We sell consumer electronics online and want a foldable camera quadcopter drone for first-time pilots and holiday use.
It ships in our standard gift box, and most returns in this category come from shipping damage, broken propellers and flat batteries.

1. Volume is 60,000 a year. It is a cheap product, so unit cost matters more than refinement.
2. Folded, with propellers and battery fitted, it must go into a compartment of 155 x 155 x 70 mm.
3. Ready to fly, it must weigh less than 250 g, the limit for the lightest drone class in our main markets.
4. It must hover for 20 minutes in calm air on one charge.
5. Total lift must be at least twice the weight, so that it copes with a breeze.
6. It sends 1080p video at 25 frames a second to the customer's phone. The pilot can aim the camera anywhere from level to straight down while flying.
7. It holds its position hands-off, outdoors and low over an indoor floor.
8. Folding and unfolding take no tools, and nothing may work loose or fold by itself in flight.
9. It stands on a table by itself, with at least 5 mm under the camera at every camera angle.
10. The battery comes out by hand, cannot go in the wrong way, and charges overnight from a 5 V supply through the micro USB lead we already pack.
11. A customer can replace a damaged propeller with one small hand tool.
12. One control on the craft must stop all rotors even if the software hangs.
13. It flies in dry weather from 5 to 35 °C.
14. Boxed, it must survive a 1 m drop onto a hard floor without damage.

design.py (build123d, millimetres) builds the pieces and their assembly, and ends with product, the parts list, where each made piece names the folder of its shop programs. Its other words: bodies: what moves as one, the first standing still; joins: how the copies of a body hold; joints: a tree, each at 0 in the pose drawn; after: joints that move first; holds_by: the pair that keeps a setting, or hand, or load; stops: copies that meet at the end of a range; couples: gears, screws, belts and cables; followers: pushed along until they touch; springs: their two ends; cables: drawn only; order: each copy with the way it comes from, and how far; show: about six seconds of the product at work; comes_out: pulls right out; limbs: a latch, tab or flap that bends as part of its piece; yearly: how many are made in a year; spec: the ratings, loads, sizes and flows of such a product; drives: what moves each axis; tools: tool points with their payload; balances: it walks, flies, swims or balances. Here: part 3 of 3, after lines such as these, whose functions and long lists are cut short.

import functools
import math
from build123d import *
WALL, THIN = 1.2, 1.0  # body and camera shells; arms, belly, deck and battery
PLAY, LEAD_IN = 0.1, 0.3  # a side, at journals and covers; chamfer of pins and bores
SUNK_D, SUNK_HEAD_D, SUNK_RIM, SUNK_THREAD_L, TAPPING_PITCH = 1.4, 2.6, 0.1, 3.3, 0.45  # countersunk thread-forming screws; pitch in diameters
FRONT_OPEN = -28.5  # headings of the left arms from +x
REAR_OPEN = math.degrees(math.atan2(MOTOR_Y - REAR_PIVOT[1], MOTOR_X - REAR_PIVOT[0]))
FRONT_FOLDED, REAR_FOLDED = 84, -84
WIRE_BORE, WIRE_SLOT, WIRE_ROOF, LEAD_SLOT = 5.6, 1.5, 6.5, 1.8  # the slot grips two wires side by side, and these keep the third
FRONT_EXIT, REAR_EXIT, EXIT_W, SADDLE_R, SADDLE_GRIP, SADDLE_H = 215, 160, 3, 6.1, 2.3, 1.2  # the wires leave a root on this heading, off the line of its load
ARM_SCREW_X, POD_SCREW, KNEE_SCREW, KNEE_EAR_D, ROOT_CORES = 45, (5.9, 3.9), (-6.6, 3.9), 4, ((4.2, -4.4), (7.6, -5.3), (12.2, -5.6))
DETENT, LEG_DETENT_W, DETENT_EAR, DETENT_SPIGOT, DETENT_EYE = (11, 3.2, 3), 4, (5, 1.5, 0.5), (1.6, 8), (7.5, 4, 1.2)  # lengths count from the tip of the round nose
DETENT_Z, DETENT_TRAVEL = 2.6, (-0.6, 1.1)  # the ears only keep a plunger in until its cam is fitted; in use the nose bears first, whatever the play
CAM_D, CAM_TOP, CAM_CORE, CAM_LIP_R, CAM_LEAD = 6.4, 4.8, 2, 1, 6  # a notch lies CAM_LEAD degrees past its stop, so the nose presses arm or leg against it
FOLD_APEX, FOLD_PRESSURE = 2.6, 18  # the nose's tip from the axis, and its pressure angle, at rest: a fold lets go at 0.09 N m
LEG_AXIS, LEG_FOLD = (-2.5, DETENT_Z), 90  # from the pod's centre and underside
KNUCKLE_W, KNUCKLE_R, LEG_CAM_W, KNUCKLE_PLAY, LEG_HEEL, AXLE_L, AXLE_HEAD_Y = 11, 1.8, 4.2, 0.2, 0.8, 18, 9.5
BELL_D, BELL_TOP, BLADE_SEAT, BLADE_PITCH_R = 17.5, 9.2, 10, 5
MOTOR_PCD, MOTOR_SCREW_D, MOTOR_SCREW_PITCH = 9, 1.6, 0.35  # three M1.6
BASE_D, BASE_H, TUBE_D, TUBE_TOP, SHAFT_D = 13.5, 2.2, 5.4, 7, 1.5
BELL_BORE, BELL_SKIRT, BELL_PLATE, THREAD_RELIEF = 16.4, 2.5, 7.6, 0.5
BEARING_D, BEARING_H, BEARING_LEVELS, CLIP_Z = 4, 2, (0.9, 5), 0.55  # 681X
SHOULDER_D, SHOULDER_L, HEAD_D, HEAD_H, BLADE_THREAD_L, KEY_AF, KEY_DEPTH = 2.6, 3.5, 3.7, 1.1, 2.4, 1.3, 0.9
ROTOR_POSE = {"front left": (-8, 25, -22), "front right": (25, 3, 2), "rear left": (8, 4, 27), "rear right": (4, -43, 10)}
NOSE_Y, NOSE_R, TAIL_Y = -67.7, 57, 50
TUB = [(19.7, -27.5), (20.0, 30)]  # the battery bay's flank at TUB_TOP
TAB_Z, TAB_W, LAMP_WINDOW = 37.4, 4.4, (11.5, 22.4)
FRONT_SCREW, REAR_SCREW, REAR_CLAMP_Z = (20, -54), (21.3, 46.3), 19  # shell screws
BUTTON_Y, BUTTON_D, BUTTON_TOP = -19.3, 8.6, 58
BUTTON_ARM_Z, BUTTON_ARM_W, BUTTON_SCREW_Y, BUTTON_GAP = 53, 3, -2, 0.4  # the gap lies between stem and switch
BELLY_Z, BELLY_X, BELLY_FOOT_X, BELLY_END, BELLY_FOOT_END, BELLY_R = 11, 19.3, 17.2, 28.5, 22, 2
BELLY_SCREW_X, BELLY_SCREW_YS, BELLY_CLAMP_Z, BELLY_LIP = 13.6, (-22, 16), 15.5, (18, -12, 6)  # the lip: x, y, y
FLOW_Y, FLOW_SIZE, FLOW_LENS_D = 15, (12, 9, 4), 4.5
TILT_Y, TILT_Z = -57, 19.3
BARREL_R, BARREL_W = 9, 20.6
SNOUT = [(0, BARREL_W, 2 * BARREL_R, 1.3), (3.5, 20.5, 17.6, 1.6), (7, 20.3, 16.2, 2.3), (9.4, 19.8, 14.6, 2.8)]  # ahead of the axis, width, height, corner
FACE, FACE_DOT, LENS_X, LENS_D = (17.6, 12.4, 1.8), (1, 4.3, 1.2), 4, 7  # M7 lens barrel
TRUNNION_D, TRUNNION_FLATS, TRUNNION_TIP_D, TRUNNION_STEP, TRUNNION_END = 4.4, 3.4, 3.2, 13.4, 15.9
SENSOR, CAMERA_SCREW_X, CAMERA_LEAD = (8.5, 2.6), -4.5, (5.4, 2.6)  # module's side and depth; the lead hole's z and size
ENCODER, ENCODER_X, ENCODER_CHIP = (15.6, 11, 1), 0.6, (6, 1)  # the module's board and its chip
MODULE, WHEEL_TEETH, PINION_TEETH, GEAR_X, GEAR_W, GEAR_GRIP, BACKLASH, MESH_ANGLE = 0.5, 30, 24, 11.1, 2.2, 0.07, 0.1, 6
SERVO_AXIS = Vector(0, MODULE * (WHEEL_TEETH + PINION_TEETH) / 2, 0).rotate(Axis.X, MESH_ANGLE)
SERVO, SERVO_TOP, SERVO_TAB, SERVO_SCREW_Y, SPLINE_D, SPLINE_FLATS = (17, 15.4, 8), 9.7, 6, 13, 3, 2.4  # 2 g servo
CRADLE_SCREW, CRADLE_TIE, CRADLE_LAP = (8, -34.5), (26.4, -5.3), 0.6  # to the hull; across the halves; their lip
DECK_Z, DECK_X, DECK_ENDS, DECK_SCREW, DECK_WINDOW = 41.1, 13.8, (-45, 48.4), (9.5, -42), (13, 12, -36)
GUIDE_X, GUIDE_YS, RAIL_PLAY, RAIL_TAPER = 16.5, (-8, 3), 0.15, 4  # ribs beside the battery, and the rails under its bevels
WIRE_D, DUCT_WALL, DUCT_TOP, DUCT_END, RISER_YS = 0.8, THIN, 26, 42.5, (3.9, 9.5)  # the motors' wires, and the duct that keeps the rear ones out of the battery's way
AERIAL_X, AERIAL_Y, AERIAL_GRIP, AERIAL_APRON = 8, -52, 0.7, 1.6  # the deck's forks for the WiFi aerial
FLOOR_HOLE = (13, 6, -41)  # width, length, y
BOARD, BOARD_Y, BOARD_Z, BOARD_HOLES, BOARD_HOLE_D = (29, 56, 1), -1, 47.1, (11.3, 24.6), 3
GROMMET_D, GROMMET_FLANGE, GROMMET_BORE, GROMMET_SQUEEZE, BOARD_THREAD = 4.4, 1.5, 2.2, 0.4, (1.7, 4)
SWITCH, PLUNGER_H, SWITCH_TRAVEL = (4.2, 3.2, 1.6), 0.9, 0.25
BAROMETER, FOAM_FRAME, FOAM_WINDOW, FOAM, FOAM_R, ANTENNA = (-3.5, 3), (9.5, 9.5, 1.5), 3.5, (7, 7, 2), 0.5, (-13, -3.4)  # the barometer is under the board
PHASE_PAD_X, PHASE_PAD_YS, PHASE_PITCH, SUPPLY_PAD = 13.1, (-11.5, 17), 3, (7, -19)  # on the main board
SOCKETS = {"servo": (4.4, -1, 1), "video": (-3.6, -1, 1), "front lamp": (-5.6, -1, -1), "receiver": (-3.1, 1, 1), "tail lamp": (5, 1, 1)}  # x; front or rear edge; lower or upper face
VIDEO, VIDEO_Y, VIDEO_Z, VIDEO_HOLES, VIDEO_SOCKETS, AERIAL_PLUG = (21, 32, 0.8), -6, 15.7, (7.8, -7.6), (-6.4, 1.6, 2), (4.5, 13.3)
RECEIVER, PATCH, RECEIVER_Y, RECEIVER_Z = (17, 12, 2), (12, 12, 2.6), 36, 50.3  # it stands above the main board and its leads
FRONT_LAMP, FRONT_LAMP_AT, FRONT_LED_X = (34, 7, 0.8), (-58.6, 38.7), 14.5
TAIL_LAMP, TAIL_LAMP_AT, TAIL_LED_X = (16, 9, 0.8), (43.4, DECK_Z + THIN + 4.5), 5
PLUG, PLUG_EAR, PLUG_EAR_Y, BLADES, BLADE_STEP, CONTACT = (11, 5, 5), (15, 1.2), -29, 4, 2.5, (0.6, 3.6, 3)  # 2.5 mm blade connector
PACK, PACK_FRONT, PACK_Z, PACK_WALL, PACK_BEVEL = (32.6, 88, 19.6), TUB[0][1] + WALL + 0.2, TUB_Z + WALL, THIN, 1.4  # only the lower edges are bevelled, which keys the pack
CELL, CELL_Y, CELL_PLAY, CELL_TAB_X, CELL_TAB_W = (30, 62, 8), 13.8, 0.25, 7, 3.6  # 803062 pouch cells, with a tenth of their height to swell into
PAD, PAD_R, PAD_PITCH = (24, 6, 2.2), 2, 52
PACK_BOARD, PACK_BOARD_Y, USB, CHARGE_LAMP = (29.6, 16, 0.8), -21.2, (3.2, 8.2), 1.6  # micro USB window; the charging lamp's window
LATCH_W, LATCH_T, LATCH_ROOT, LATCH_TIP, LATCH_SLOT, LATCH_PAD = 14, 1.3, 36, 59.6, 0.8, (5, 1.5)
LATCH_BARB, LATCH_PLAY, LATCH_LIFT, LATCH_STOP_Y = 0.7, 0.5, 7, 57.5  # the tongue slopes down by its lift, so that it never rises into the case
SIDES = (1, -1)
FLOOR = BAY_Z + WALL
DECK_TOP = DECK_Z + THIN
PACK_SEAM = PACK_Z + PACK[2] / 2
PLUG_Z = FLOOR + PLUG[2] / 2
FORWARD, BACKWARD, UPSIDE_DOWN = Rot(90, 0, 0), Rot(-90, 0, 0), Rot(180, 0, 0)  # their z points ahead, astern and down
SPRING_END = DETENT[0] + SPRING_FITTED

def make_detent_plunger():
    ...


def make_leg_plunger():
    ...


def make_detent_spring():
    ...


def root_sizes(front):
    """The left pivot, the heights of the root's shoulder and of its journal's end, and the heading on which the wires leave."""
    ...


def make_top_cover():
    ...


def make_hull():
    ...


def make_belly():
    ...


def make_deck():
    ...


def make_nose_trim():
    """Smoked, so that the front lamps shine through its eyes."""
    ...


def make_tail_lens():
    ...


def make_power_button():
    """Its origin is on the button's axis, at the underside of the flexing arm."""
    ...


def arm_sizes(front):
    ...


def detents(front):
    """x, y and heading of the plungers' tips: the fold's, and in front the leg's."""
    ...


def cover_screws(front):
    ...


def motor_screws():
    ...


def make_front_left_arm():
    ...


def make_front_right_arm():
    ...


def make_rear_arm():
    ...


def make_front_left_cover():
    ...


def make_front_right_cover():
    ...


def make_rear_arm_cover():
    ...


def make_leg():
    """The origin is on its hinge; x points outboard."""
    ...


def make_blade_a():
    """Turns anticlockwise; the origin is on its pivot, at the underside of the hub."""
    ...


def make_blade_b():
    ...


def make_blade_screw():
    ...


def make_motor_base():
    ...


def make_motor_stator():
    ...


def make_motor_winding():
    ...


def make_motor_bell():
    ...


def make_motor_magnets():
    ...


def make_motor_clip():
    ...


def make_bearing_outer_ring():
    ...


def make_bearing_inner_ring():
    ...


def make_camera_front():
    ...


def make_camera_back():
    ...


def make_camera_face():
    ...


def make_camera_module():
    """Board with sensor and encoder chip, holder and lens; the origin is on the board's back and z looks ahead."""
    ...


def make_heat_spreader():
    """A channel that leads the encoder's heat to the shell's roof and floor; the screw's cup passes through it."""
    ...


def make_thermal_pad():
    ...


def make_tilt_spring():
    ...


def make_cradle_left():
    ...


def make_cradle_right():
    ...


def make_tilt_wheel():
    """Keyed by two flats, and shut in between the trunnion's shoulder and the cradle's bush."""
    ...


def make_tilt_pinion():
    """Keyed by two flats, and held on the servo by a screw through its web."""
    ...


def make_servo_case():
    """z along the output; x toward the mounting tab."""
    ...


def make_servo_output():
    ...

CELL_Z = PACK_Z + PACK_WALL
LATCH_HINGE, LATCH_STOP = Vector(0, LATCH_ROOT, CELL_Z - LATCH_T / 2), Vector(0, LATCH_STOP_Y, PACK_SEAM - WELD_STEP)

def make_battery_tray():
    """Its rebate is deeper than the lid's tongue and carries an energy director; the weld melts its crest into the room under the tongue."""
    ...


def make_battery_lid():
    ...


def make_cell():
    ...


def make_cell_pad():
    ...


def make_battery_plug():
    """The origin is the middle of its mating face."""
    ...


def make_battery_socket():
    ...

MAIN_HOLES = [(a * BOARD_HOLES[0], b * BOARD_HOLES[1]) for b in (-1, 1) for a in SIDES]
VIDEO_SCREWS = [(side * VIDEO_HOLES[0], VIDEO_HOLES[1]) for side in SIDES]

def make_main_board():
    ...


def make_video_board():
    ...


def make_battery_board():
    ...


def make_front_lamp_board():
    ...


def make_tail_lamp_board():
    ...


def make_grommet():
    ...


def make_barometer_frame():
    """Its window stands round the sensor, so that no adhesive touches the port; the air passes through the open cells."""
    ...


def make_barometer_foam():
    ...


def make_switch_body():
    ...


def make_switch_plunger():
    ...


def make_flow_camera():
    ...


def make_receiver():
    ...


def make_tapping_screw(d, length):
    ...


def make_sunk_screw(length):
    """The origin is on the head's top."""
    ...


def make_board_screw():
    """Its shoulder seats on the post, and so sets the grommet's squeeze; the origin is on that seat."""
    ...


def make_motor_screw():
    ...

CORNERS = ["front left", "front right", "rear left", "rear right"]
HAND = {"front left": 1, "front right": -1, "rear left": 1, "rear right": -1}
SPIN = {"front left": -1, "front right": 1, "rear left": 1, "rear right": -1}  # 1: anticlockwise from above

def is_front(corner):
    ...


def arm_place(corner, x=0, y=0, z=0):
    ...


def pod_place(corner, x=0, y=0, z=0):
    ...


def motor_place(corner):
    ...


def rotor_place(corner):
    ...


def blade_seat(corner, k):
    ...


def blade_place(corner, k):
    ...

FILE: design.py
def leg_place(corner):
    return pod_place(corner, LEG_AXIS[0], 0, LEG_AXIS[1])


def axle_place(corner):
    return pod_place(corner, LEG_AXIS[0], AXLE_HEAD_Y, LEG_AXIS[1]) * Rot(-90 * HAND[corner], 0, 0)


def detent_places(corner):
    return [arm_place(corner, x, y, DETENT_Z) * Rot(0, 0, HAND[corner] * turn) for x, y, turn in detents(is_front(corner))]


TILT = Pos(0, TILT_Y, TILT_Z)
CRADLE = TILT * Plane.YZ.location
SERVO_PLACE = CRADLE * Pos(SERVO_AXIS.Y, SERVO_AXIS.Z, 0)
BOARD_PLACE = Pos(0, BOARD_Y, BOARD_Z)
BOARD_TOP = BOARD_Z + BOARD[2]

if __name__ == "__main__":
    rear_arm, rear_cover, leg, plunger, spring, cell, grommet = make_rear_arm(), make_rear_arm_cover(), make_leg(), make_detent_plunger(), make_detent_spring(), make_cell(), make_grommet()
    base, stator, winding, bell, magnets, clip = make_motor_base(), make_motor_stator(), make_motor_winding(), make_motor_bell(), make_motor_magnets(), make_motor_clip()
    outer_ring, inner_ring, blade_a, blade_b, blade_screw, motor_screw = make_bearing_outer_ring(), make_bearing_inner_ring(), make_blade_a(), make_blade_b(), make_blade_screw(), make_motor_screw()
    small_screw, frame_screw, shell_screw, board_screw = make_tapping_screw(1.4, 4), make_tapping_screw(1.7, 5), make_tapping_screw(1.7, 6), make_board_screw()
    arm_screw, leg_axle, leg_plunger, cell_pad = make_sunk_screw(4), make_sunk_screw(AXLE_L), make_leg_plunger(), make_cell_pad()
    assembly = Compound(children=[
        Location() * make_hull(),  # Hull-1
        Location() * make_top_cover(),  # Top cover-1
        Location() * make_belly(),  # Belly-1
        Location() * make_deck(),  # Deck-1
        Location() * make_nose_trim(),  # Nose trim-1
        Location() * make_tail_lens(),  # Tail lens-1
        Pos(0, BUTTON_Y, BUTTON_ARM_Z) * make_power_button(),  # Power button-1
        arm_place("front left") * make_front_left_arm(),  # Front left arm-1
        arm_place("front right") * make_front_right_arm(),  # Front right arm-1
        *[arm_place(c) * rear_arm for c in CORNERS[2:]],  # Rear arm
        arm_place("front left") * make_front_left_cover(),  # Front left cover-1
        arm_place("front right") * make_front_right_cover(),  # Front right cover-1
        *[arm_place(c) * rear_cover for c in CORNERS[2:]],  # Rear arm cover
        *[leg_place(c) * leg for c in CORNERS[:2]],  # Leg
        *[axle_place(c) * leg_axle for c in CORNERS[:2]],  # Leg axle
        *[detent_places(c)[0] * plunger for c in CORNERS],  # Detent plunger
        *[detent_places(c)[1] * leg_plunger for c in CORNERS[:2]],  # Leg plunger
        *[place * Pos(DETENT[0], 0, 0) * Rot(0, 90, 0) * spring for c in CORNERS for place in detent_places(c)],  # Detent spring
        *[motor_place(c) * base for c in CORNERS],  # Motor base
        *[motor_place(c) * stator for c in CORNERS],  # Motor stator
        *[motor_place(c) * winding for c in CORNERS],  # Motor winding
        *[motor_place(c) * Pos(0, 0, z) * outer_ring for c in CORNERS for z in BEARING_LEVELS],  # Bearing outer ring
        *[rotor_place(c) * Pos(0, 0, z) * inner_ring for c in CORNERS for z in BEARING_LEVELS],  # Bearing inner ring
        *[rotor_place(c) * bell for c in CORNERS],  # Motor bell
        *[rotor_place(c) * magnets for c in CORNERS],  # Motor magnets
        *[rotor_place(c) * clip for c in CORNERS],  # Motor clip
        *[motor_place(c) * Pos(x, y, -THIN) * UPSIDE_DOWN * motor_screw for c in CORNERS for x, y in motor_screws()],  # Motor screw
        *[blade_place(c, k) * blade_a for c in CORNERS if SPIN[c] > 0 for k in (0, 1)],  # Blade A
        *[blade_place(c, k) * blade_b for c in CORNERS if SPIN[c] < 0 for k in (0, 1)],  # Blade B
        *[blade_seat(c, k) * blade_screw for c in CORNERS for k in (0, 1)],  # Blade screw
        *[arm_place(c, x, y) * UPSIDE_DOWN * arm_screw for c in CORNERS for x, y in cover_screws(is_front(c))],  # Arm screw
        CRADLE * make_cradle_left(),  # Cradle left-1
        CRADLE * make_cradle_right(),  # Cradle right-1
        TILT * make_camera_front(),  # Camera front-1
        TILT * make_camera_back(),  # Camera back-1
        TILT * FORWARD * Pos(0, 0, SNOUT[-1][0] - THIN + 0.1) * make_camera_face(),  # Camera face-1
        TILT * FORWARD * Pos(LENS_X, 0, 0) * make_camera_module(),  # Camera module-1
        TILT * BACKWARD * Pos(LENS_X, 0, ENCODER_CHIP[1]) * make_thermal_pad(),  # Thermal pad-1
        TILT * make_heat_spreader(),  # Heat spreader-1
        CRADLE * Pos(0, 0, GEAR_X) * make_tilt_wheel(),  # Tilt wheel-1
        CRADLE * Pos(0, 0, -TRUNNION_STEP - PLAY) * make_tilt_spring(),  # Tilt spring-1
        SERVO_PLACE * Pos(0, 0, GEAR_X) * Rot(0, 0, MESH_ANGLE) * make_tilt_pinion(),  # Tilt pinion-1
        SERVO_PLACE * make_servo_case(),  # Servo case-1
        SERVO_PLACE * Rot(0, 0, MESH_ANGLE) * make_servo_output(),  # Servo output-1
        TILT * BACKWARD * Pos(CAMERA_SCREW_X, 0, THIN) * small_screw,  # Small screw-1
        SERVO_PLACE * Pos(SERVO_SCREW_Y, 0, SERVO_TAB - THIN) * UPSIDE_DOWN * small_screw,  # Small screw-2
        Pos(0, BUTTON_SCREW_Y, BUTTON_ARM_Z) * UPSIDE_DOWN * small_screw,  # Small screw-3
        *[Pos(x, VIDEO_Y + y, VIDEO_Z) * UPSIDE_DOWN * small_screw for x, y in VIDEO_SCREWS],  # Small screw
        CRADLE * Pos(*CRADLE_TIE, -THIN) * UPSIDE_DOWN * small_screw,  # Small screw-6
        SERVO_PLACE * Pos(0, 0, GEAR_X + GEAR_W) * small_screw,  # Small screw-7
        *[Pos(s * DECK_SCREW[0], DECK_SCREW[1], DECK_TOP) * frame_screw for s in SIDES],  # Frame screw
        *[Pos(s * BELLY_SCREW_X, y, BELLY_CLAMP_Z - THIN) * UPSIDE_DOWN * frame_screw for y in BELLY_SCREW_YS for s in SIDES],  # Frame screw
        *[Pos(s * x, y, z - THIN) * UPSIDE_DOWN * shell_screw for x, y, z in ((*FRONT_SCREW, TAB_Z), (*REAR_SCREW, REAR_CLAMP_Z)) for s in SIDES],  # Shell screw
        *[Pos(s * CRADLE_SCREW[0], CRADLE_SCREW[1], FLOOR + THIN) * shell_screw for s in SIDES],  # Shell screw
        BOARD_PLACE * make_main_board(),  # Main board-1
        *[BOARD_PLACE * Pos(x, y, 0) * grommet for x, y in MAIN_HOLES],  # Grommet
        *[BOARD_PLACE * Pos(x, y, -GROMMET_FLANGE) * board_screw for x, y in MAIN_HOLES],  # Board screw
        BOARD_PLACE * Pos(*BAROMETER, -FOAM_FRAME[2]) * make_barometer_frame(),  # Barometer frame-1
        BOARD_PLACE * Pos(*BAROMETER, -FOAM_FRAME[2] - FOAM[2]) * make_barometer_foam(),  # Barometer foam-1
        Pos(0, BUTTON_Y, BOARD_TOP) * make_switch_body(),  # Power switch-1
        Pos(0, BUTTON_Y, BOARD_TOP) * make_switch_plunger(),  # Switch plunger-1
        Pos(0, VIDEO_Y, VIDEO_Z) * make_video_board(),  # Video board-1
        Pos(0, FLOW_Y, BELLY_Z + THIN) * make_flow_camera(),  # Flow camera-1
        Pos(0, RECEIVER_Y, RECEIVER_Z) * make_receiver(),  # Satellite receiver-1
        Pos(0, *FRONT_LAMP_AT) * FORWARD * make_front_lamp_board(),  # Front lamp board-1
        Pos(0, *TAIL_LAMP_AT) * Rot(0, 0, 180) * FORWARD * make_tail_lamp_board(),  # Tail lamp board-1
        Pos(0, PACK_FRONT, PLUG_Z) * make_battery_plug(),  # Battery plug-1
        Location() * make_battery_tray(),  # Battery tray-1
        Location() * make_battery_lid(),  # Battery lid-1
        *[Pos(0, CELL_Y, CELL_Z + k * CELL[2]) * cell for k in (0, 1)],  # Cell
        *[Pos(0, CELL_Y + end * PAD_PITCH / 2, CELL_Z + 2 * CELL[2]) * cell_pad for end in SIDES],  # Cell pad
        Pos(0, PACK_BOARD_Y + PACK_BOARD[2], PACK_SEAM) * FORWARD * make_battery_board(),  # Battery board-1
        Pos(0, PACK_FRONT, PLUG_Z) * make_battery_socket(),  # Battery socket-1
    ])


# ---------------------------------------------------------------- the product

def spot(place):
    return [round(v, 3) for v in place.position]


def heading(place, x, y, z):
    return [round(v, 4) for v in (place * Pos(x, y, z)).position - place.position]


def copies(piece, first, count=1):
    return [f"{piece}-{first + k}" for k in range(count)]


def of_corner(corner, piece, each=1, rear=None):
    """A corner's copies of a piece: each at every corner, or another number at the rear ones."""
    counts, k = [each if is_front(c) else rear or each for c in CORNERS], CORNERS.index(corner)
    return copies(piece, sum(counts[:k]) + 1, counts[k])


def corner_detents(corner):
    """Name, plunger, spring and place of a corner's detents, and the copy that each presses on."""
    names = [f"{corner} fold detent", f"{corner} leg detent"]
    return list(zip(names, [*of_corner(corner, "Detent plunger"), *of_corner(corner, "Leg plunger")], of_corner(corner, "Detent spring", 2, 1), detent_places(corner), ["Hull-1", *of_corner(corner, "Leg")]))


ARM = dict(zip(CORNERS, ["Front left arm-1", "Front right arm-1", "Rear arm-1", "Rear arm-2"]))
ARM_COVER = dict(zip(CORNERS, ["Front left cover-1", "Front right cover-1", "Rear arm cover-1", "Rear arm cover-2"]))
BLADE_PAIR = dict(zip(CORNERS, [copies("Blade B", 1, 2), copies("Blade A", 1, 2), copies("Blade A", 3, 2), copies("Blade B", 3, 2)]))
FOLD = {c: FRONT_FOLDED - FRONT_OPEN if is_front(c) else REAR_OPEN - REAR_FOLDED for c in CORNERS}
TILT_RANGE, BLADE_SWING, PACK_TRAVEL, STOW_SPLAY = 90, 122, PACK[1], {True: 12, False: -28}
BUTTON_TILT = math.degrees((BUTTON_GAP + SWITCH_TRAVEL) / (BUTTON_SCREW_Y - 2 - BUTTON_Y))


def motor_fixed(corner):
    return [*of_corner(corner, "Motor base"), *of_corner(corner, "Motor stator"), *of_corner(corner, "Motor winding"), *of_corner(corner, "Bearing outer ring", 2)]

def motor_turning(corner):
    return [*of_corner(corner, "Motor bell"), *of_corner(corner, "Motor magnets"), *of_corner(corner, "Motor clip"), *of_corner(corner, "Bearing inner ring", 2)]


def stowed(corner, turns=0):
    """Joint values that lay both blades back along their arm, splayed clear of the body."""
    rest, *swings = ROTOR_POSE[corner]
    arm, splay = arm_place(corner), HAND[corner] * STOW_SPLAY[is_front(corner)]
    along = heading(arm, 1, 0, 0)
    rotor = (SPIN[corner] * (math.degrees(math.atan2(along[1], along[0])) + 90 - rest)) % 360
    return {f"{corner} rotor": round(rotor + 360 * turns, 1), f"{corner} blade 1": 90 + splay - swings[0], f"{corner} blade 2": splay - 90 - swings[1]}


def before_fold(corner):
    """Legs and blades fold first, then the front arms, then the rear arms."""
    front, rear = corner.replace("rear", "front"), corner.replace("front", "rear")
    first = {f"{front} leg": LEG_FOLD, **stowed(front), **stowed(rear)}
    return first if is_front(corner) else {**first, f"{front} fold": FOLD[front]}


def corner_bodies(c):
    arm = [ARM[c], ARM_COVER[c], *motor_fixed(c), *of_corner(c, "Motor screw", 3), *of_corner(c, "Arm screw", 4, 3), *of_corner(c, "Detent spring", 2, 1), *(of_corner(c, "Leg axle") if is_front(c) else [])]
    return {f"{c} arm": arm, f"{c} rotor": [*motor_turning(c), *of_corner(c, "Blade screw", 2)], **{f"{c} blade {k + 1}": [BLADE_PAIR[c][k]] for k in (0, 1)},
            **({f"{c} leg": of_corner(c, "Leg")} if is_front(c) else {}), **{name: [plunger] for name, plunger, *_ in corner_detents(c)}}


def corner_joints(c):
    hinge = lambda name, on, moves, place, axis, **more: {"name": f"{c} {name}", "type": "hinge", "on": on, "moves": f"{c} {moves}", "at": spot(place), "axis": axis, **more}
    catches = [[plunger, other] for _, plunger, _, _, other in corner_detents(c)]
    joints = [hinge("fold", "frame", "arm", arm_place(c), [0, 0, HAND[c] * (1 if is_front(c) else -1)], range=[0, FOLD[c]], holds_by=catches[0], after=before_fold(c), lifted=True),
              hinge("rotor", f"{c} arm", "rotor", motor_place(c), [0, 0, SPIN[c]])]
    # the blades swing freely; spinning throws them out straight
    joints += [hinge(f"blade {k + 1}", f"{c} rotor", f"blade {k + 1}", blade_seat(c, k), [0, 0, 1], range=[end * BLADE_SWING - ROTOR_POSE[c][k + 1] for end in (-1, 1)], holds_by="load") for k in (0, 1)]
    if is_front(c):
        joints.append(hinge("leg", f"{c} arm", "leg", leg_place(c), heading(leg_place(c), 0, 1, 0), range=[0, LEG_FOLD], holds_by=catches[1], lifted=True))
    return joints + [{"name": name, "type": "slide", "on": f"{c} arm", "moves": name, "at": spot(place), "axis": heading(place, 1, 0, 0), "range": list(DETENT_TRAVEL)} for name, _, _, place, _ in corner_detents(c)]


def corner_stops(c):
    stops = [{"joint": f"{c} fold", "at": end, "between": [ARM[c], "Hull-1"]} for end in (0, FOLD[c])]
    stops += [{"joint": name, "at": end, "between": [plunger, ARM[c]]} for name, plunger, *_ in corner_detents(c) for end in DETENT_TRAVEL]
    return stops + [{"joint": f"{c} leg", "at": end, "between": [*of_corner(c, "Leg"), other]} for end, other in ((0, ARM[c]), (LEG_FOLD, ARM_COVER[c])) if is_front(c)]


UP, DOWN, AHEAD, ASTERN, LEFT, RIGHT = [0, 0, 1], [0, 0, -1], [0, -1, 0], [0, 1, 0], [1, 0, 0], [-1, 0, 0]


def put(what, way=None, travel=20):
    return {"put": [what] if isinstance(what, str) else what, **({"from": way, "travel": travel} if way else {})}


def arm_groups(c):
    groups = [{"group": name, "steps": [put(plunger), put(spring, heading(place, 1, 0, 0))]} for name, plunger, spring, place, _ in corner_detents(c)]
    steps = [put(ARM[c]), put(motor_fixed(c) + motor_turning(c), UP), put(of_corner(c, "Motor screw", 3), DOWN), *(put(f"@{group['group']}", DOWN) for group in groups),
             put(ARM_COVER[c], DOWN), put(of_corner(c, "Arm screw", 4, 3), DOWN)]
    if is_front(c):
        steps += [put(of_corner(c, "Leg"), DOWN), put(of_corner(c, "Leg axle"), heading(axle_place(c), 0, 0, 1), 25)]
    return [*groups, {"group": f"{c} arm", "steps": steps}]


def phase_wire(c, k):
    """From the winding through the arm, its root's bore and the saddle, and in a loop down into the main board: bunched over the detents, one above another beside the boss."""
    front, side, step = is_front(c), HAND[c], k - 1
    pod, width, _, _ = arm_sizes(front)
    (x, y, _), _, end, exit = root_sizes(front)
    on_arm = lambda x, y, z, *way: [f"{c} arm", spot(arm_place(c, x, y, z)), heading(arm_place(c), way[0], side * way[1], way[2])]
    on_frame = lambda x, y, z, *way: ["frame", [round(side * x, 2), round(y, 2), round(z, 2)], [side * way[0], *way[1:]]]
    flank, pad_y = pod.Y + width / 2 - THIN - 0.55, BOARD_Y + PHASE_PAD_YS[not front] + step * PHASE_PITCH
    aside, level, turn = step * (WIRE_SLOT - WIRE_D) / 2, 5.2 if step else 5.9, detents(front)[0][2]
    along, out = Vector(1, 0).rotate(Axis.Z, turn), Vector(1, 0).rotate(Axis.Z, exit)
    in_root = lambda reach, y, z, *way: on_arm(*tuple(Vector(reach, y).rotate(Axis.Z, turn))[:2], z, *way)
    in_saddle = lambda reach: on_frame(*tuple(Vector(x, y) + Vector(reach, step * SADDLE_GRIP / 3).rotate(Axis.Z, exit))[:2], end + WIRE_D / 2 + 0.05, round(out.X, 3), round(out.Y, 3), 0)
    way = [on_arm(pod.X - 4.2, pod.Y + aside, level + 3.5, -1, 0, -0.5), on_arm(pod.X - 10.4, pod.Y + aside, level, -1, 0, 0), on_arm(pod.X - 31, pod.Y + aside, level, -1, 0, 0),
           on_arm(ARM_SCREW_X, flank, 5.5 + 0.9 * step, -1, 0, 0), *(in_root(reach, aside, level, -along.X, -along.Y, 0) for reach in (FOLD_APEX + SPRING_END + WALL, CAM_D / 2 + 0.2)),
           in_root(0.4, 0.9 * step, 7.8, -0.2, 0, 1), in_saddle(WIRE_BORE / 2), in_saddle(SADDLE_R + WALL)]
    if front:
        way += [on_frame(10.8 - 0.9 * step, -36.5, BOARD_TOP + 2.5, -0.1, 0.7, 0.7), on_frame(11.5 - 0.9 * step, -26, BOARD_TOP + 4, 0, 1, 0)]
    else:
        duct, riser = GUIDE_X + DUCT_WALL + 0.55, sum(RISER_YS) / 2 + 0.9 * step
        way += [on_frame(duct + 0.4, y + 1.8 + 0.6 * step, end - 0.2, -0.2, -1, -0.5), on_frame(duct, y - 1.5 + 0.9 * step, DUCT_TOP - 1.2 - 0.9 * step, 0, -1, -0.5), on_frame(duct, RISER_YS[1] + 3, DUCT_TOP - 2.5 - 0.9 * step, 0, -1, 0),
                on_frame(duct, riser, DUCT_TOP + 3, 0, 0, 1), on_frame(duct, riser, DECK_TOP + 1, 0, 0, 1), on_frame(PHASE_PAD_X + 1.7, riser + 3, BOARD_TOP + 3 - 0.5 * step, -0.3, 1, 0.3)]
    return {"d": WIRE_D, "finish": ("red", "black", "white")[k] + " plastic", "through": [*way, on_frame(PHASE_PAD_X, pad_y, BOARD_TOP, 0, 0, -1)]}


def lead(d, colour, *points, body="frame"):
    return {"d": d, "finish": f"{colour} plastic", "through": [[p[2] if len(p) > 2 else body, list(p[0]), list(p[1])] for p in points]}


def socket(name):
    """The mouth of a socket on the main board, and the way into it."""
    x, end, face = SOCKETS[name]
    return (x, BOARD_Y + end * BOARD[1] / 2, BOARD_Z + BOARD[2] / 2 + face * (BOARD[2] / 2 + 1.4)), (0, -end, 0)


VIDEO_FRONT, VIDEO_LEVEL = VIDEO_Y - VIDEO[1] / 2, VIDEO_Z + VIDEO[2] + 1.4
MOTOR = "brushless outrunner motor 1403, 2750 rpm/V, 7.4 V 32 W peak, with its ball bearings"
SERVO_NAME, SWITCH_NAME = "2 g micro servo 5 V 0.5 W, 0.02 N m, with gears and potentiometer", "tactile switch 4.2 x 3.2, 3.5 N"
GREY = "#d4d6d2 plastic"


def made(name, material="ABS", finish=GREY, **more):
    return {name: {"folder": name.lower().replace(" ", "_"), "material": material, "finish": finish, **more}}


def thread(male, start, end):
    return {"male": male, "d": MOTOR_SCREW_D, "pitch": MOTOR_SCREW_PITCH, "from": start, "to": end}


def forming_screw(name, d, length, threaded, grams):
    return {"bought": name, "material": "steel", "finish": "nickel", "grams": grams, "threads": [{"male": True, "d": d, "pitch": -round(TAPPING_PITCH * d, 2), "from": [0, 0, threaded - length], "to": [0, 0, -length]}]}


product = {
    "name": "Folding camera quadcopter",
    "yearly": 60000,
    "pieces": {
        **{k: v for name in ("Hull", "Top cover", "Belly", "Deck", "Power button", "Front left arm", "Front right arm", "Rear arm", "Front left cover", "Front right cover", "Rear arm cover", "Leg",
                             "Cradle left", "Cradle right", "Camera front", "Camera back", "Battery tray", "Battery lid") for k, v in made(name).items()},
        **made("Nose trim", "PC", "#0c0c0e plastic"), **made("Camera face", "PC", "#0c0c0e plastic"), **made("Tail lens", "PC", "#e6e6ee plastic"),
        **made("Blade A", "PA6-GF30", "#2c2d33 plastic"), **made("Blade B", "PA6-GF30", "#2c2d33 plastic"),
        **made("Tilt wheel", "acetal (POM)", "white plastic"), **made("Tilt pinion", "PA6", "white plastic"),
        **made("Detent plunger", "acetal (POM)", "white plastic"), **made("Leg plunger", "acetal (POM)", "white plastic"),
        **made("Detent spring", "spring steel", "blackened steel"), **made("Tilt spring", "stainless steel 304", "stainless steel"),
        # blade screws and motor screws carry a thread-locking patch; the motor screws, which bear on ABS, are tightened to 0.03 N m
        **made("Blade screw", "bolt steel 23MnB4", "nickel", threads=[thread(True, [0, 0, 0], [0, 0, -BLADE_THREAD_L])]),
        **made("Heat spreader", "aluminium 1050-H14", "black anodised aluminium"),
        **made("Cell pad", "foam", "black foam"), **made("Barometer frame", "foam", "black foam"), **made("Barometer foam", "foam", "black foam"),
        **{k: v for name in ("Main board", "Video board", "Battery board", "Front lamp board", "Tail lamp board") for k, v in made(name, "FR4", "green plastic").items()},
        "Motor base": {"bought": MOTOR, "material": "aluminium", "finish": "aluminium", "grams": 0.9, "threads": [thread(False, [x, y, 0], [x, y, BASE_H]) for x, y in motor_screws()]},
        "Motor stator": {"bought": MOTOR, "material": "steel", "finish": "blackened steel", "grams": 1.5},
        "Motor winding": {"bought": MOTOR, "material": "copper", "finish": "copper", "grams": 1.5},
        "Motor bell": {"bought": MOTOR, "material": "steel", "finish": "nickel", "grams": 2.4, "threads": [thread(False, [s * BLADE_PITCH_R, 0, BLADE_SEAT - THREAD_RELIEF], [s * BLADE_PITCH_R, 0, BELL_PLATE]) for s in SIDES]},
        "Motor magnets": {"bought": MOTOR, "material": "steel", "finish": "nickel", "grams": 1.0},
        "Motor clip": {"bought": MOTOR, "material": "steel", "finish": "blackened steel", "grams": 0.01},
        "Bearing outer ring": {"bought": MOTOR, "material": "steel", "finish": "steel", "grams": 0.1},
        "Bearing inner ring": {"bought": MOTOR, "material": "steel", "finish": "steel", "grams": 0.04},
        "Motor screw": {"bought": "ISO7045 M1.6x3"},
        "Small screw": {"bought": "TAPPING 1.4x4"}, "Frame screw": {"bought": "TAPPING 1.7x5"}, "Shell screw": {"bought": "TAPPING 1.7x6"},
        "Arm screw": forming_screw("countersunk thread-forming screw 1.4 x 4", SUNK_D, 4, SUNK_THREAD_L, 0.05),
        "Leg axle": forming_screw("countersunk thread-forming screw 1.4 x 18, partly threaded", SUNK_D, AXLE_L, SUNK_THREAD_L, 0.2),
        "Board screw": forming_screw("thread-forming shoulder screw 1.7 x 4, shoulder 2.2 x 3.6", *BOARD_THREAD, BOARD_THREAD[1], 0.25),
        "Camera module": {"bought": "USB camera module with H.264 encoder and M7 lens, 1080p at 25 frames/s in 4 Mbit/s, 5 V 0.7 W", "finish": "#2a2a34 plastic", "grams": 1.6},
        "Thermal pad": {"bought": "self-adhesive silicone thermal gap pad 6 x 6 x 1.5, 3 W/m K", "material": "silicone", "finish": "blue rubber", "grams": 0.15},
        "Servo case": {"bought": SERVO_NAME, "finish": "black plastic", "grams": 2.1},
        "Servo output": {"bought": SERVO_NAME, "finish": "white plastic", "grams": 0.1},
        "Power switch": {"bought": SWITCH_NAME, "finish": "steel", "grams": 0.05},
        "Switch plunger": {"bought": SWITCH_NAME, "finish": "black plastic", "grams": 0.01},
        "Grommet": {"bought": "silicone damping grommet for a 3 mm hole", "material": "silicone", "finish": "blue rubber", "grams": 0.05},
        "Flow camera": {"bought": "optical flow camera module, UART, 3.3 V 0.1 W", "finish": "black plastic", "grams": 0.8},
        "Satellite receiver": {"bought": "GNSS receiver module 17 x 12 with patch antenna, ground plane and three-axis compass, UART and I2C, 3.3 V 0.1 W", "finish": "#c9a98a plastic", "grams": 3.4},
        "Cell": {"bought": "lithium-polymer pouch cell 803062, 3.7 V 1500 mAh 25C", "finish": "aluminium", "grams": 32},
        "Battery plug": {"bought": "battery blade connector, 4 blades at 2.5 mm, 20 A, plug", "finish": "black plastic", "grams": 0.8},
        "Battery socket": {"bought": "battery blade connector, 4 blades at 2.5 mm, 20 A, socket", "finish": "black plastic", "grams": 0.7},
    },
    "bodies": {
        "frame": ["Hull-1"],
        **{name: members for c in CORNERS for name, members in corner_bodies(c).items()},
        "camera": ["Camera front-1", "Camera back-1", "Camera face-1", "Camera module-1", "Thermal pad-1", "Heat spreader-1", "Tilt wheel-1", "Small screw-1"],
        "servo shaft": ["Servo output-1", "Tilt pinion-1", "Small screw-7"],
        "plunger": ["Switch plunger-1"],
        "battery": ["Battery tray-1", "Battery lid-1", "Cell-1", "Cell-2", "Cell pad-1", "Cell pad-2", "Battery board-1", "Battery socket-1"],
    },
    "joins": [["Tail lens-1", "Top cover-1", "glue"], ["Camera face-1", "Camera front-1", "glue"], ["Flow camera-1", "Belly-1", "glue"], ["Satellite receiver-1", "Deck-1", "glue"],
              ["Barometer frame-1", "Main board-1", "glue"], ["Barometer foam-1", "Barometer frame-1", "glue"], ["Power switch-1", "Main board-1", "solder"], ["Battery socket-1", "Battery board-1", "solder"],
              ["Cell-1", "Battery tray-1", "glue"], ["Cell-2", "Cell-1", "glue"], *([pad, "Cell-2", "glue"] for pad in copies("Cell pad", 1, 2)), ["Battery lid-1", "Battery tray-1", "weld"],
              ["Thermal pad-1", "Camera module-1", "glue"], ["Tilt wheel-1", "Camera front-1", "press"]],
    "joints": [
        *(joint for c in CORNERS for joint in corner_joints(c)),
        {"name": "camera tilt", "type": "hinge", "on": "frame", "moves": "camera", "at": spot(TILT), "axis": LEFT, "range": [0, TILT_RANGE]},
        {"name": "servo", "type": "hinge", "on": "frame", "moves": "servo shaft", "at": spot(SERVO_PLACE), "axis": LEFT},
        {"name": "switch", "type": "slide", "on": "frame", "moves": "plunger", "at": [0, BUTTON_Y, BOARD_TOP], "axis": DOWN, "range": [0, SWITCH_TRAVEL]},
        {"name": "battery", "type": "slide", "on": "frame", "moves": "battery", "at": [0, TAIL_Y, PACK_SEAM], "axis": ASTERN, "range": [0, PACK_TRAVEL], "comes_out": True,
         "after": {"battery latch": LATCH_LIFT}, "holds_by": ["Battery tray-1", "Hull-1"]},
    ],
    "limbs": [
        {"name": "battery latch", "of": "Battery tray-1", "box": [[-LATCH_W / 2 - 0.3, LATCH_ROOT, PACK_Z - 6], [LATCH_W / 2 + 0.3, LATCH_TIP + 0.3, PACK_SEAM]],
         "at": list(LATCH_HINGE), "axis": LEFT, "range": [0, LATCH_LIFT]},
        {"name": "button", "of": "Power button-1", "box": [[-5, -5, -4], [5, BUTTON_SCREW_Y - 2 - BUTTON_Y, 6]], "at": [0, BUTTON_SCREW_Y - 2, BUTTON_ARM_Z + THIN / 2], "axis": LEFT, "range": [0, BUTTON_TILT]},
    ],
    "followers": [{"joint": "switch", "between": ["Switch plunger-1", "button"], "toward": -1},
                  *({"joint": name, "between": [plunger, other], "toward": -1} for c in CORNERS for name, plunger, _, _, other in corner_detents(c))],
    "springs": [*({"copy": spring, "from": [name, spot(place * Pos(DETENT[0], 0, 0))], "to": [f"{c} arm", spot(place * Pos(SPRING_END, 0, 0))]} for c in CORNERS for name, _, spring, place, _ in corner_detents(c)),
                {"copy": "Tilt spring-1", "from": ["frame", spot(TILT * Pos(-TRUNNION_STEP - PLAY, 0, 0))], "to": ["camera", spot(TILT * Pos(-BARREL_W / 2, 0, 0))]}],
    "stops": [*(stop for c in CORNERS for stop in corner_stops(c)), {"joint": "battery", "at": 0, "between": ["Battery tray-1", "Hull-1"]},
              {"joint": "battery latch", "at": LATCH_LIFT, "between": ["battery latch", "Battery lid-1"]}],
    # the servo turns the camera; the couple is written from the camera's side
    "couples": [{"follows": "servo", "drive": "camera tilt", "ratio": -WHEEL_TEETH / PINION_TEETH, "between": ["Tilt pinion-1", "Tilt wheel-1"]}],
    # the rotors reach their peak torque at 10,000 rpm, where the controller caps them; each then lifts 1.3 N, and they hover at 6,200 rpm
    "drives": [*({"joint": f"{c} rotor", "by": [*of_corner(c, "Motor stator"), *of_corner(c, "Motor magnets")], "rated": 0.01, "peak": 0.015, "speed": 10000 * 6} for c in CORNERS),
               {"joint": "camera tilt", "by": ["Servo case-1", "Servo output-1"], "rated": 0.01, "peak": 0.02, "speed": 60}],
    "tools": [{"on": "Camera module-1", "at": [LENS_X, TILT_Y - SNOUT[-1][0], TILT_Z], "payload_kg": 0}],
    "balances": True,
    # Rails:  VBAT 7.4 V, 19 A peak: cells > battery board (30 A fuse, and no switch that could open in flight) > blade connector > two 20 AWG leads > main board,
    #         which reads the volts and lands at 3.4 V a cell. The pack is charged and balanced out of the craft: the hull covers its USB socket.
    #         5 V, 1.5 A: step-down converter on the main board, for servo, video board, camera and lamps.
    #         3.3 V, 0.3 A: regulators on the main board (controllers, sensors, radio, receiver) and on the video board (WiFi, flow camera).
    # Motors: one controller, one three-phase MOSFET bridge and one shunt each on the main board (1.8 A in hover, limited to 4.5 A), three 28 AWG silicone wires through the arm,
    #         pressed into its slots before the detents, gripped by a saddle and soldered into the board from above; position by back-EMF, so no encoder, and no brake.
    #         The bridges rectify synchronously, so that the winding's current freewheels through a switch and not through its diode.
    # Servo, video board, receiver with compass and both lamp boards: a keyed 1 mm socket each on the main board. Camera, flow camera and WiFi aerial: sockets on the video board.
    # Stop: while the power button is down, a transistor holds all four motor controllers in reset and resistors shut every gate, whatever the flight controller does;
    #       they start again only from a speed of zero. Held for 2 s, it switches off. A stop signal from the handset zeroes the speed lines.
    "cables": [
        *(phase_wire(c, k) for c in CORNERS for k in range(3)),
        *(lead(1.8, colour, ((s * 3, PACK_FRONT - PLUG[1], PLUG_Z), AHEAD), ((s * 3, -37.8, PLUG_Z + 6.5), UP), ((s * 3, -37.8, 46.5), UP), ((s * 5.5, -29.5, BOARD_TOP + 5.6), (s * 0.3, 1, 0)),
               ((s * SUPPLY_PAD[0], BOARD_Y + SUPPLY_PAD[1], BOARD_TOP), DOWN)) for s, colour in zip(SIDES, ("black", "red"))),
        lead(1.1, "orange", ((5, FLOOR_HOLE[2], TILT_Z + SERVO_AXIS.Z + SERVO[2] / 2), UP), ((5.2, -40, DECK_TOP + 1), UP), socket("servo")),
        lead(1.1, "grey", ((VIDEO_SOCKETS[1], VIDEO_FRONT, VIDEO_LEVEL), AHEAD), ((-8.2, -31.5, VIDEO_LEVEL), AHEAD), ((-8.4, -40, 23.5), (0.1, -0.4, 1)), ((-3.5, FLOOR_HOLE[2], FLOOR), (0.6, 0, 1)),
             ((-0.5, -40.5, DECK_TOP + 1), UP), ((-1, -35, BOARD_TOP + 1.4), (-0.3, 1, 0)), socket("video")),
        lead(1, "black", ((ENCODER_X - ENCODER[0] / 2, TILT_Y - ENCODER[2] / 2, TILT_Z - 4.5), (-1, 0.2, -0.4), "camera"), ((-BARREL_W / 2 + 0.5, TILT_Y, TILT_Z - CAMERA_LEAD[0]), RIGHT, "camera"),
             ((-13.6, TILT_Y + 11, TILT_Z - 2), (0, 1, 0.2)), ((-10.5, -32, VIDEO_LEVEL), ASTERN), ((VIDEO_SOCKETS[0], VIDEO_FRONT, VIDEO_LEVEL), ASTERN)),
        lead(1, "grey", ((3, FLOW_Y - FLOW_SIZE[1] / 2 + 2, BELLY_Z + THIN + FLOW_SIZE[2]), UP), ((7, FLOW_Y - 4, VIDEO_LEVEL + 0.6), (1, -0.5, 0)), ((15.5, VIDEO_Y + VIDEO_SOCKETS[2] + 5, VIDEO_LEVEL), AHEAD),
             ((VIDEO[0] / 2, VIDEO_Y + VIDEO_SOCKETS[2], VIDEO_LEVEL), RIGHT)),
        lead(1, "white", ((0, *FRONT_LAMP_AT), ASTERN), ((-2, AERIAL_Y - 2, DECK_TOP + 1), (-0.5, 0.5, 1)), ((-5, -47, DECK_TOP + 3.5), ASTERN), socket("front lamp")),
        lead(1, "white", ((0, *TAIL_LAMP_AT), AHEAD), ((SOCKETS["tail lamp"][0] - 1, RECEIVER_Y - 1, BOARD_Z), (0.3, -1, 0.2)), socket("tail lamp")),
        lead(1, "grey", ((SOCKETS["receiver"][0], RECEIVER_Y + 4, RECEIVER_Z), DOWN), ((SOCKETS["receiver"][0], RECEIVER_Y - 1, BOARD_Z), AHEAD), socket("receiver")),
        # the WiFi aerial: a coaxial lead whose end is a sleeve dipole, across the nose and clear of the cells
        lead(0.8, "black", ((AERIAL_PLUG[0], VIDEO_Y + AERIAL_PLUG[1], VIDEO_Z - 3), AHEAD), ((-3, VIDEO_FRONT - 1.5, VIDEO_Z - 1.5), (0, -1, 0.7)), ((-2, TUB[0][1], VIDEO_LEVEL + 1.5), AHEAD),
             ((-9, -33, VIDEO_LEVEL + 2.5), (-0.3, -1, 0.3)), ((-8.6, -42.5, 25), (0.3, 0, 1)), ((-5.2, -42.5, FLOOR), (0.2, 0, 1)), ((-5.2, -41, DECK_TOP + 1), UP),
             ((-13, AERIAL_Y + 3, DECK_TOP + 2.5), (-0.5, -1, -0.2)), *(((s * AERIAL_X, AERIAL_Y, DECK_TOP + 0.5), LEFT) for s in (-1, 1, 2))),
        lead(0.6, "white", ((ANTENNA[0], BOARD_Y + ANTENNA[1], BOARD_TOP), UP), ((ANTENNA[0], BOARD_Y + ANTENNA[1] + 4, BOARD_TOP + 4), ASTERN), ((-7.5, BOARD_Y + ANTENNA[1] + 29, BOARD_TOP + 4), ASTERN)),
        *(lead(1.2, colour, ((s * (1 - 2 * k) * CELL_TAB_X, CELL_Y - CELL[1] / 2, CELL_Z + (k + 0.5) * CELL[2]), AHEAD), ((s * (1 - 2 * k) * CELL_TAB_X, PACK_BOARD_Y + PACK_BOARD[2], CELL_Z + (k + 0.5) * CELL[2]), AHEAD), body="battery")
          for k in (0, 1) for s, colour in zip(SIDES, ("red", "black"))),
    ],
    "order": [
        put("Hull-1"),
        {"group": "camera", "steps": [put("Camera front-1"), put("Camera module-1", ASTERN), put("Thermal pad-1", ASTERN), put("Heat spreader-1", ASTERN),
                                      put("Camera back-1", ASTERN), put("Small screw-1", ASTERN), put("Camera face-1", AHEAD), put("Tilt wheel-1", LEFT)]},
        {"group": "servo", "steps": [put(["Servo case-1", "Servo output-1"]), put("Tilt pinion-1", LEFT), put("Small screw-7", LEFT)]},
        {"group": "cradle", "steps": [put("Cradle left-1"), put("@servo", RIGHT, 30), put("Small screw-2", RIGHT, 30), put("@camera", RIGHT, 40), put("Tilt spring-1", RIGHT), put("Cradle right-1", RIGHT, 30), put("Small screw-6", RIGHT, 30)]},
        put("@cradle", DOWN, 30), put(copies("Shell screw", 5, 2), UP),
        put("Video board-1", DOWN), put(copies("Small screw", 4, 2), DOWN),
        {"group": "belly", "steps": [put("Belly-1"), put("Flow camera-1", UP)]},
        put("@belly", DOWN), put(copies("Frame screw", 3, 4), DOWN),
        *(step for c in CORNERS for step in (*arm_groups(c), put(f"@{c} arm", UP, 50))),
        put("Battery plug-1", UP), put("Front lamp board-1", UP), put("Nose trim-1", UP),
        put("Deck-1", UP, 35), put(copies("Frame screw", 1, 2), UP), put("Satellite receiver-1", UP), put("Tail lamp board-1", UP),
        {"group": "main board", "steps": [put("Main board-1"), put(["Power switch-1", "Switch plunger-1"], UP), put("Barometer frame-1", DOWN), put("Barometer foam-1", DOWN), put(copies("Grommet", 1, 4), UP)]},
        put("@main board", UP), put(copies("Board screw", 1, 4), UP),
        {"group": "cover", "steps": [put("Top cover-1"), put("Power button-1", DOWN, 40), put("Small screw-3", DOWN, 40), put("Tail lens-1", ASTERN)]},
        put("@cover", UP, 45), put(copies("Shell screw", 1, 4), DOWN, 25),
        put([blade for c in CORNERS for blade in BLADE_PAIR[c]], UP), put(copies("Blade screw", 1, 8), UP),
        # the cells' tabs are soldered to the board in the open, and drop into the slots of the bulkhead
        {"group": "cells", "steps": [put("Cell-1"), put("Cell-2", UP), put(copies("Cell pad", 1, 2), UP), put("Battery board-1", AHEAD), put("Battery socket-1", AHEAD)]},
        {"group": "battery", "steps": [put("Battery tray-1"), put("@cells", UP), put("Battery lid-1", UP)]},
        put("@battery", ASTERN, PACK_TRAVEL),
    ],
    "show": [
        {"light": True, "move": {"button": BUTTON_TILT}, "seconds": 0.3},
        {"move": {"button": 0, **{f"{c} rotor": 180 for c in CORNERS}, **{f"{c} blade {k}": -ROTOR_POSE[c][k] for c in CORNERS for k in (1, 2)}}, "seconds": 0.7},
        {"move": {**{f"{c} rotor": 900 for c in CORNERS}, "camera tilt": TILT_RANGE}, "seconds": 1.2, "steady": True},
        {"move": {**{f"{c} rotor": stowed(c, 3)[f"{c} rotor"] for c in CORNERS}, "camera tilt": 0}, "seconds": 1.2},
        {"move": {**{k: v for c in CORNERS for k, v in stowed(c, 3).items()}, **{f"{c} leg": LEG_FOLD for c in CORNERS[:2]}}, "seconds": 0.8},
        {"move": {f"{c} fold": FOLD[c] for c in CORNERS[:2]}, "seconds": 1},
        {"move": {f"{c} fold": FOLD[c] for c in CORNERS[2:]}, "seconds": 1},
    ],
    "spec": {"grams": 200, "volts": 7.4, "watts": 30, "run_hours": 0.33},
}
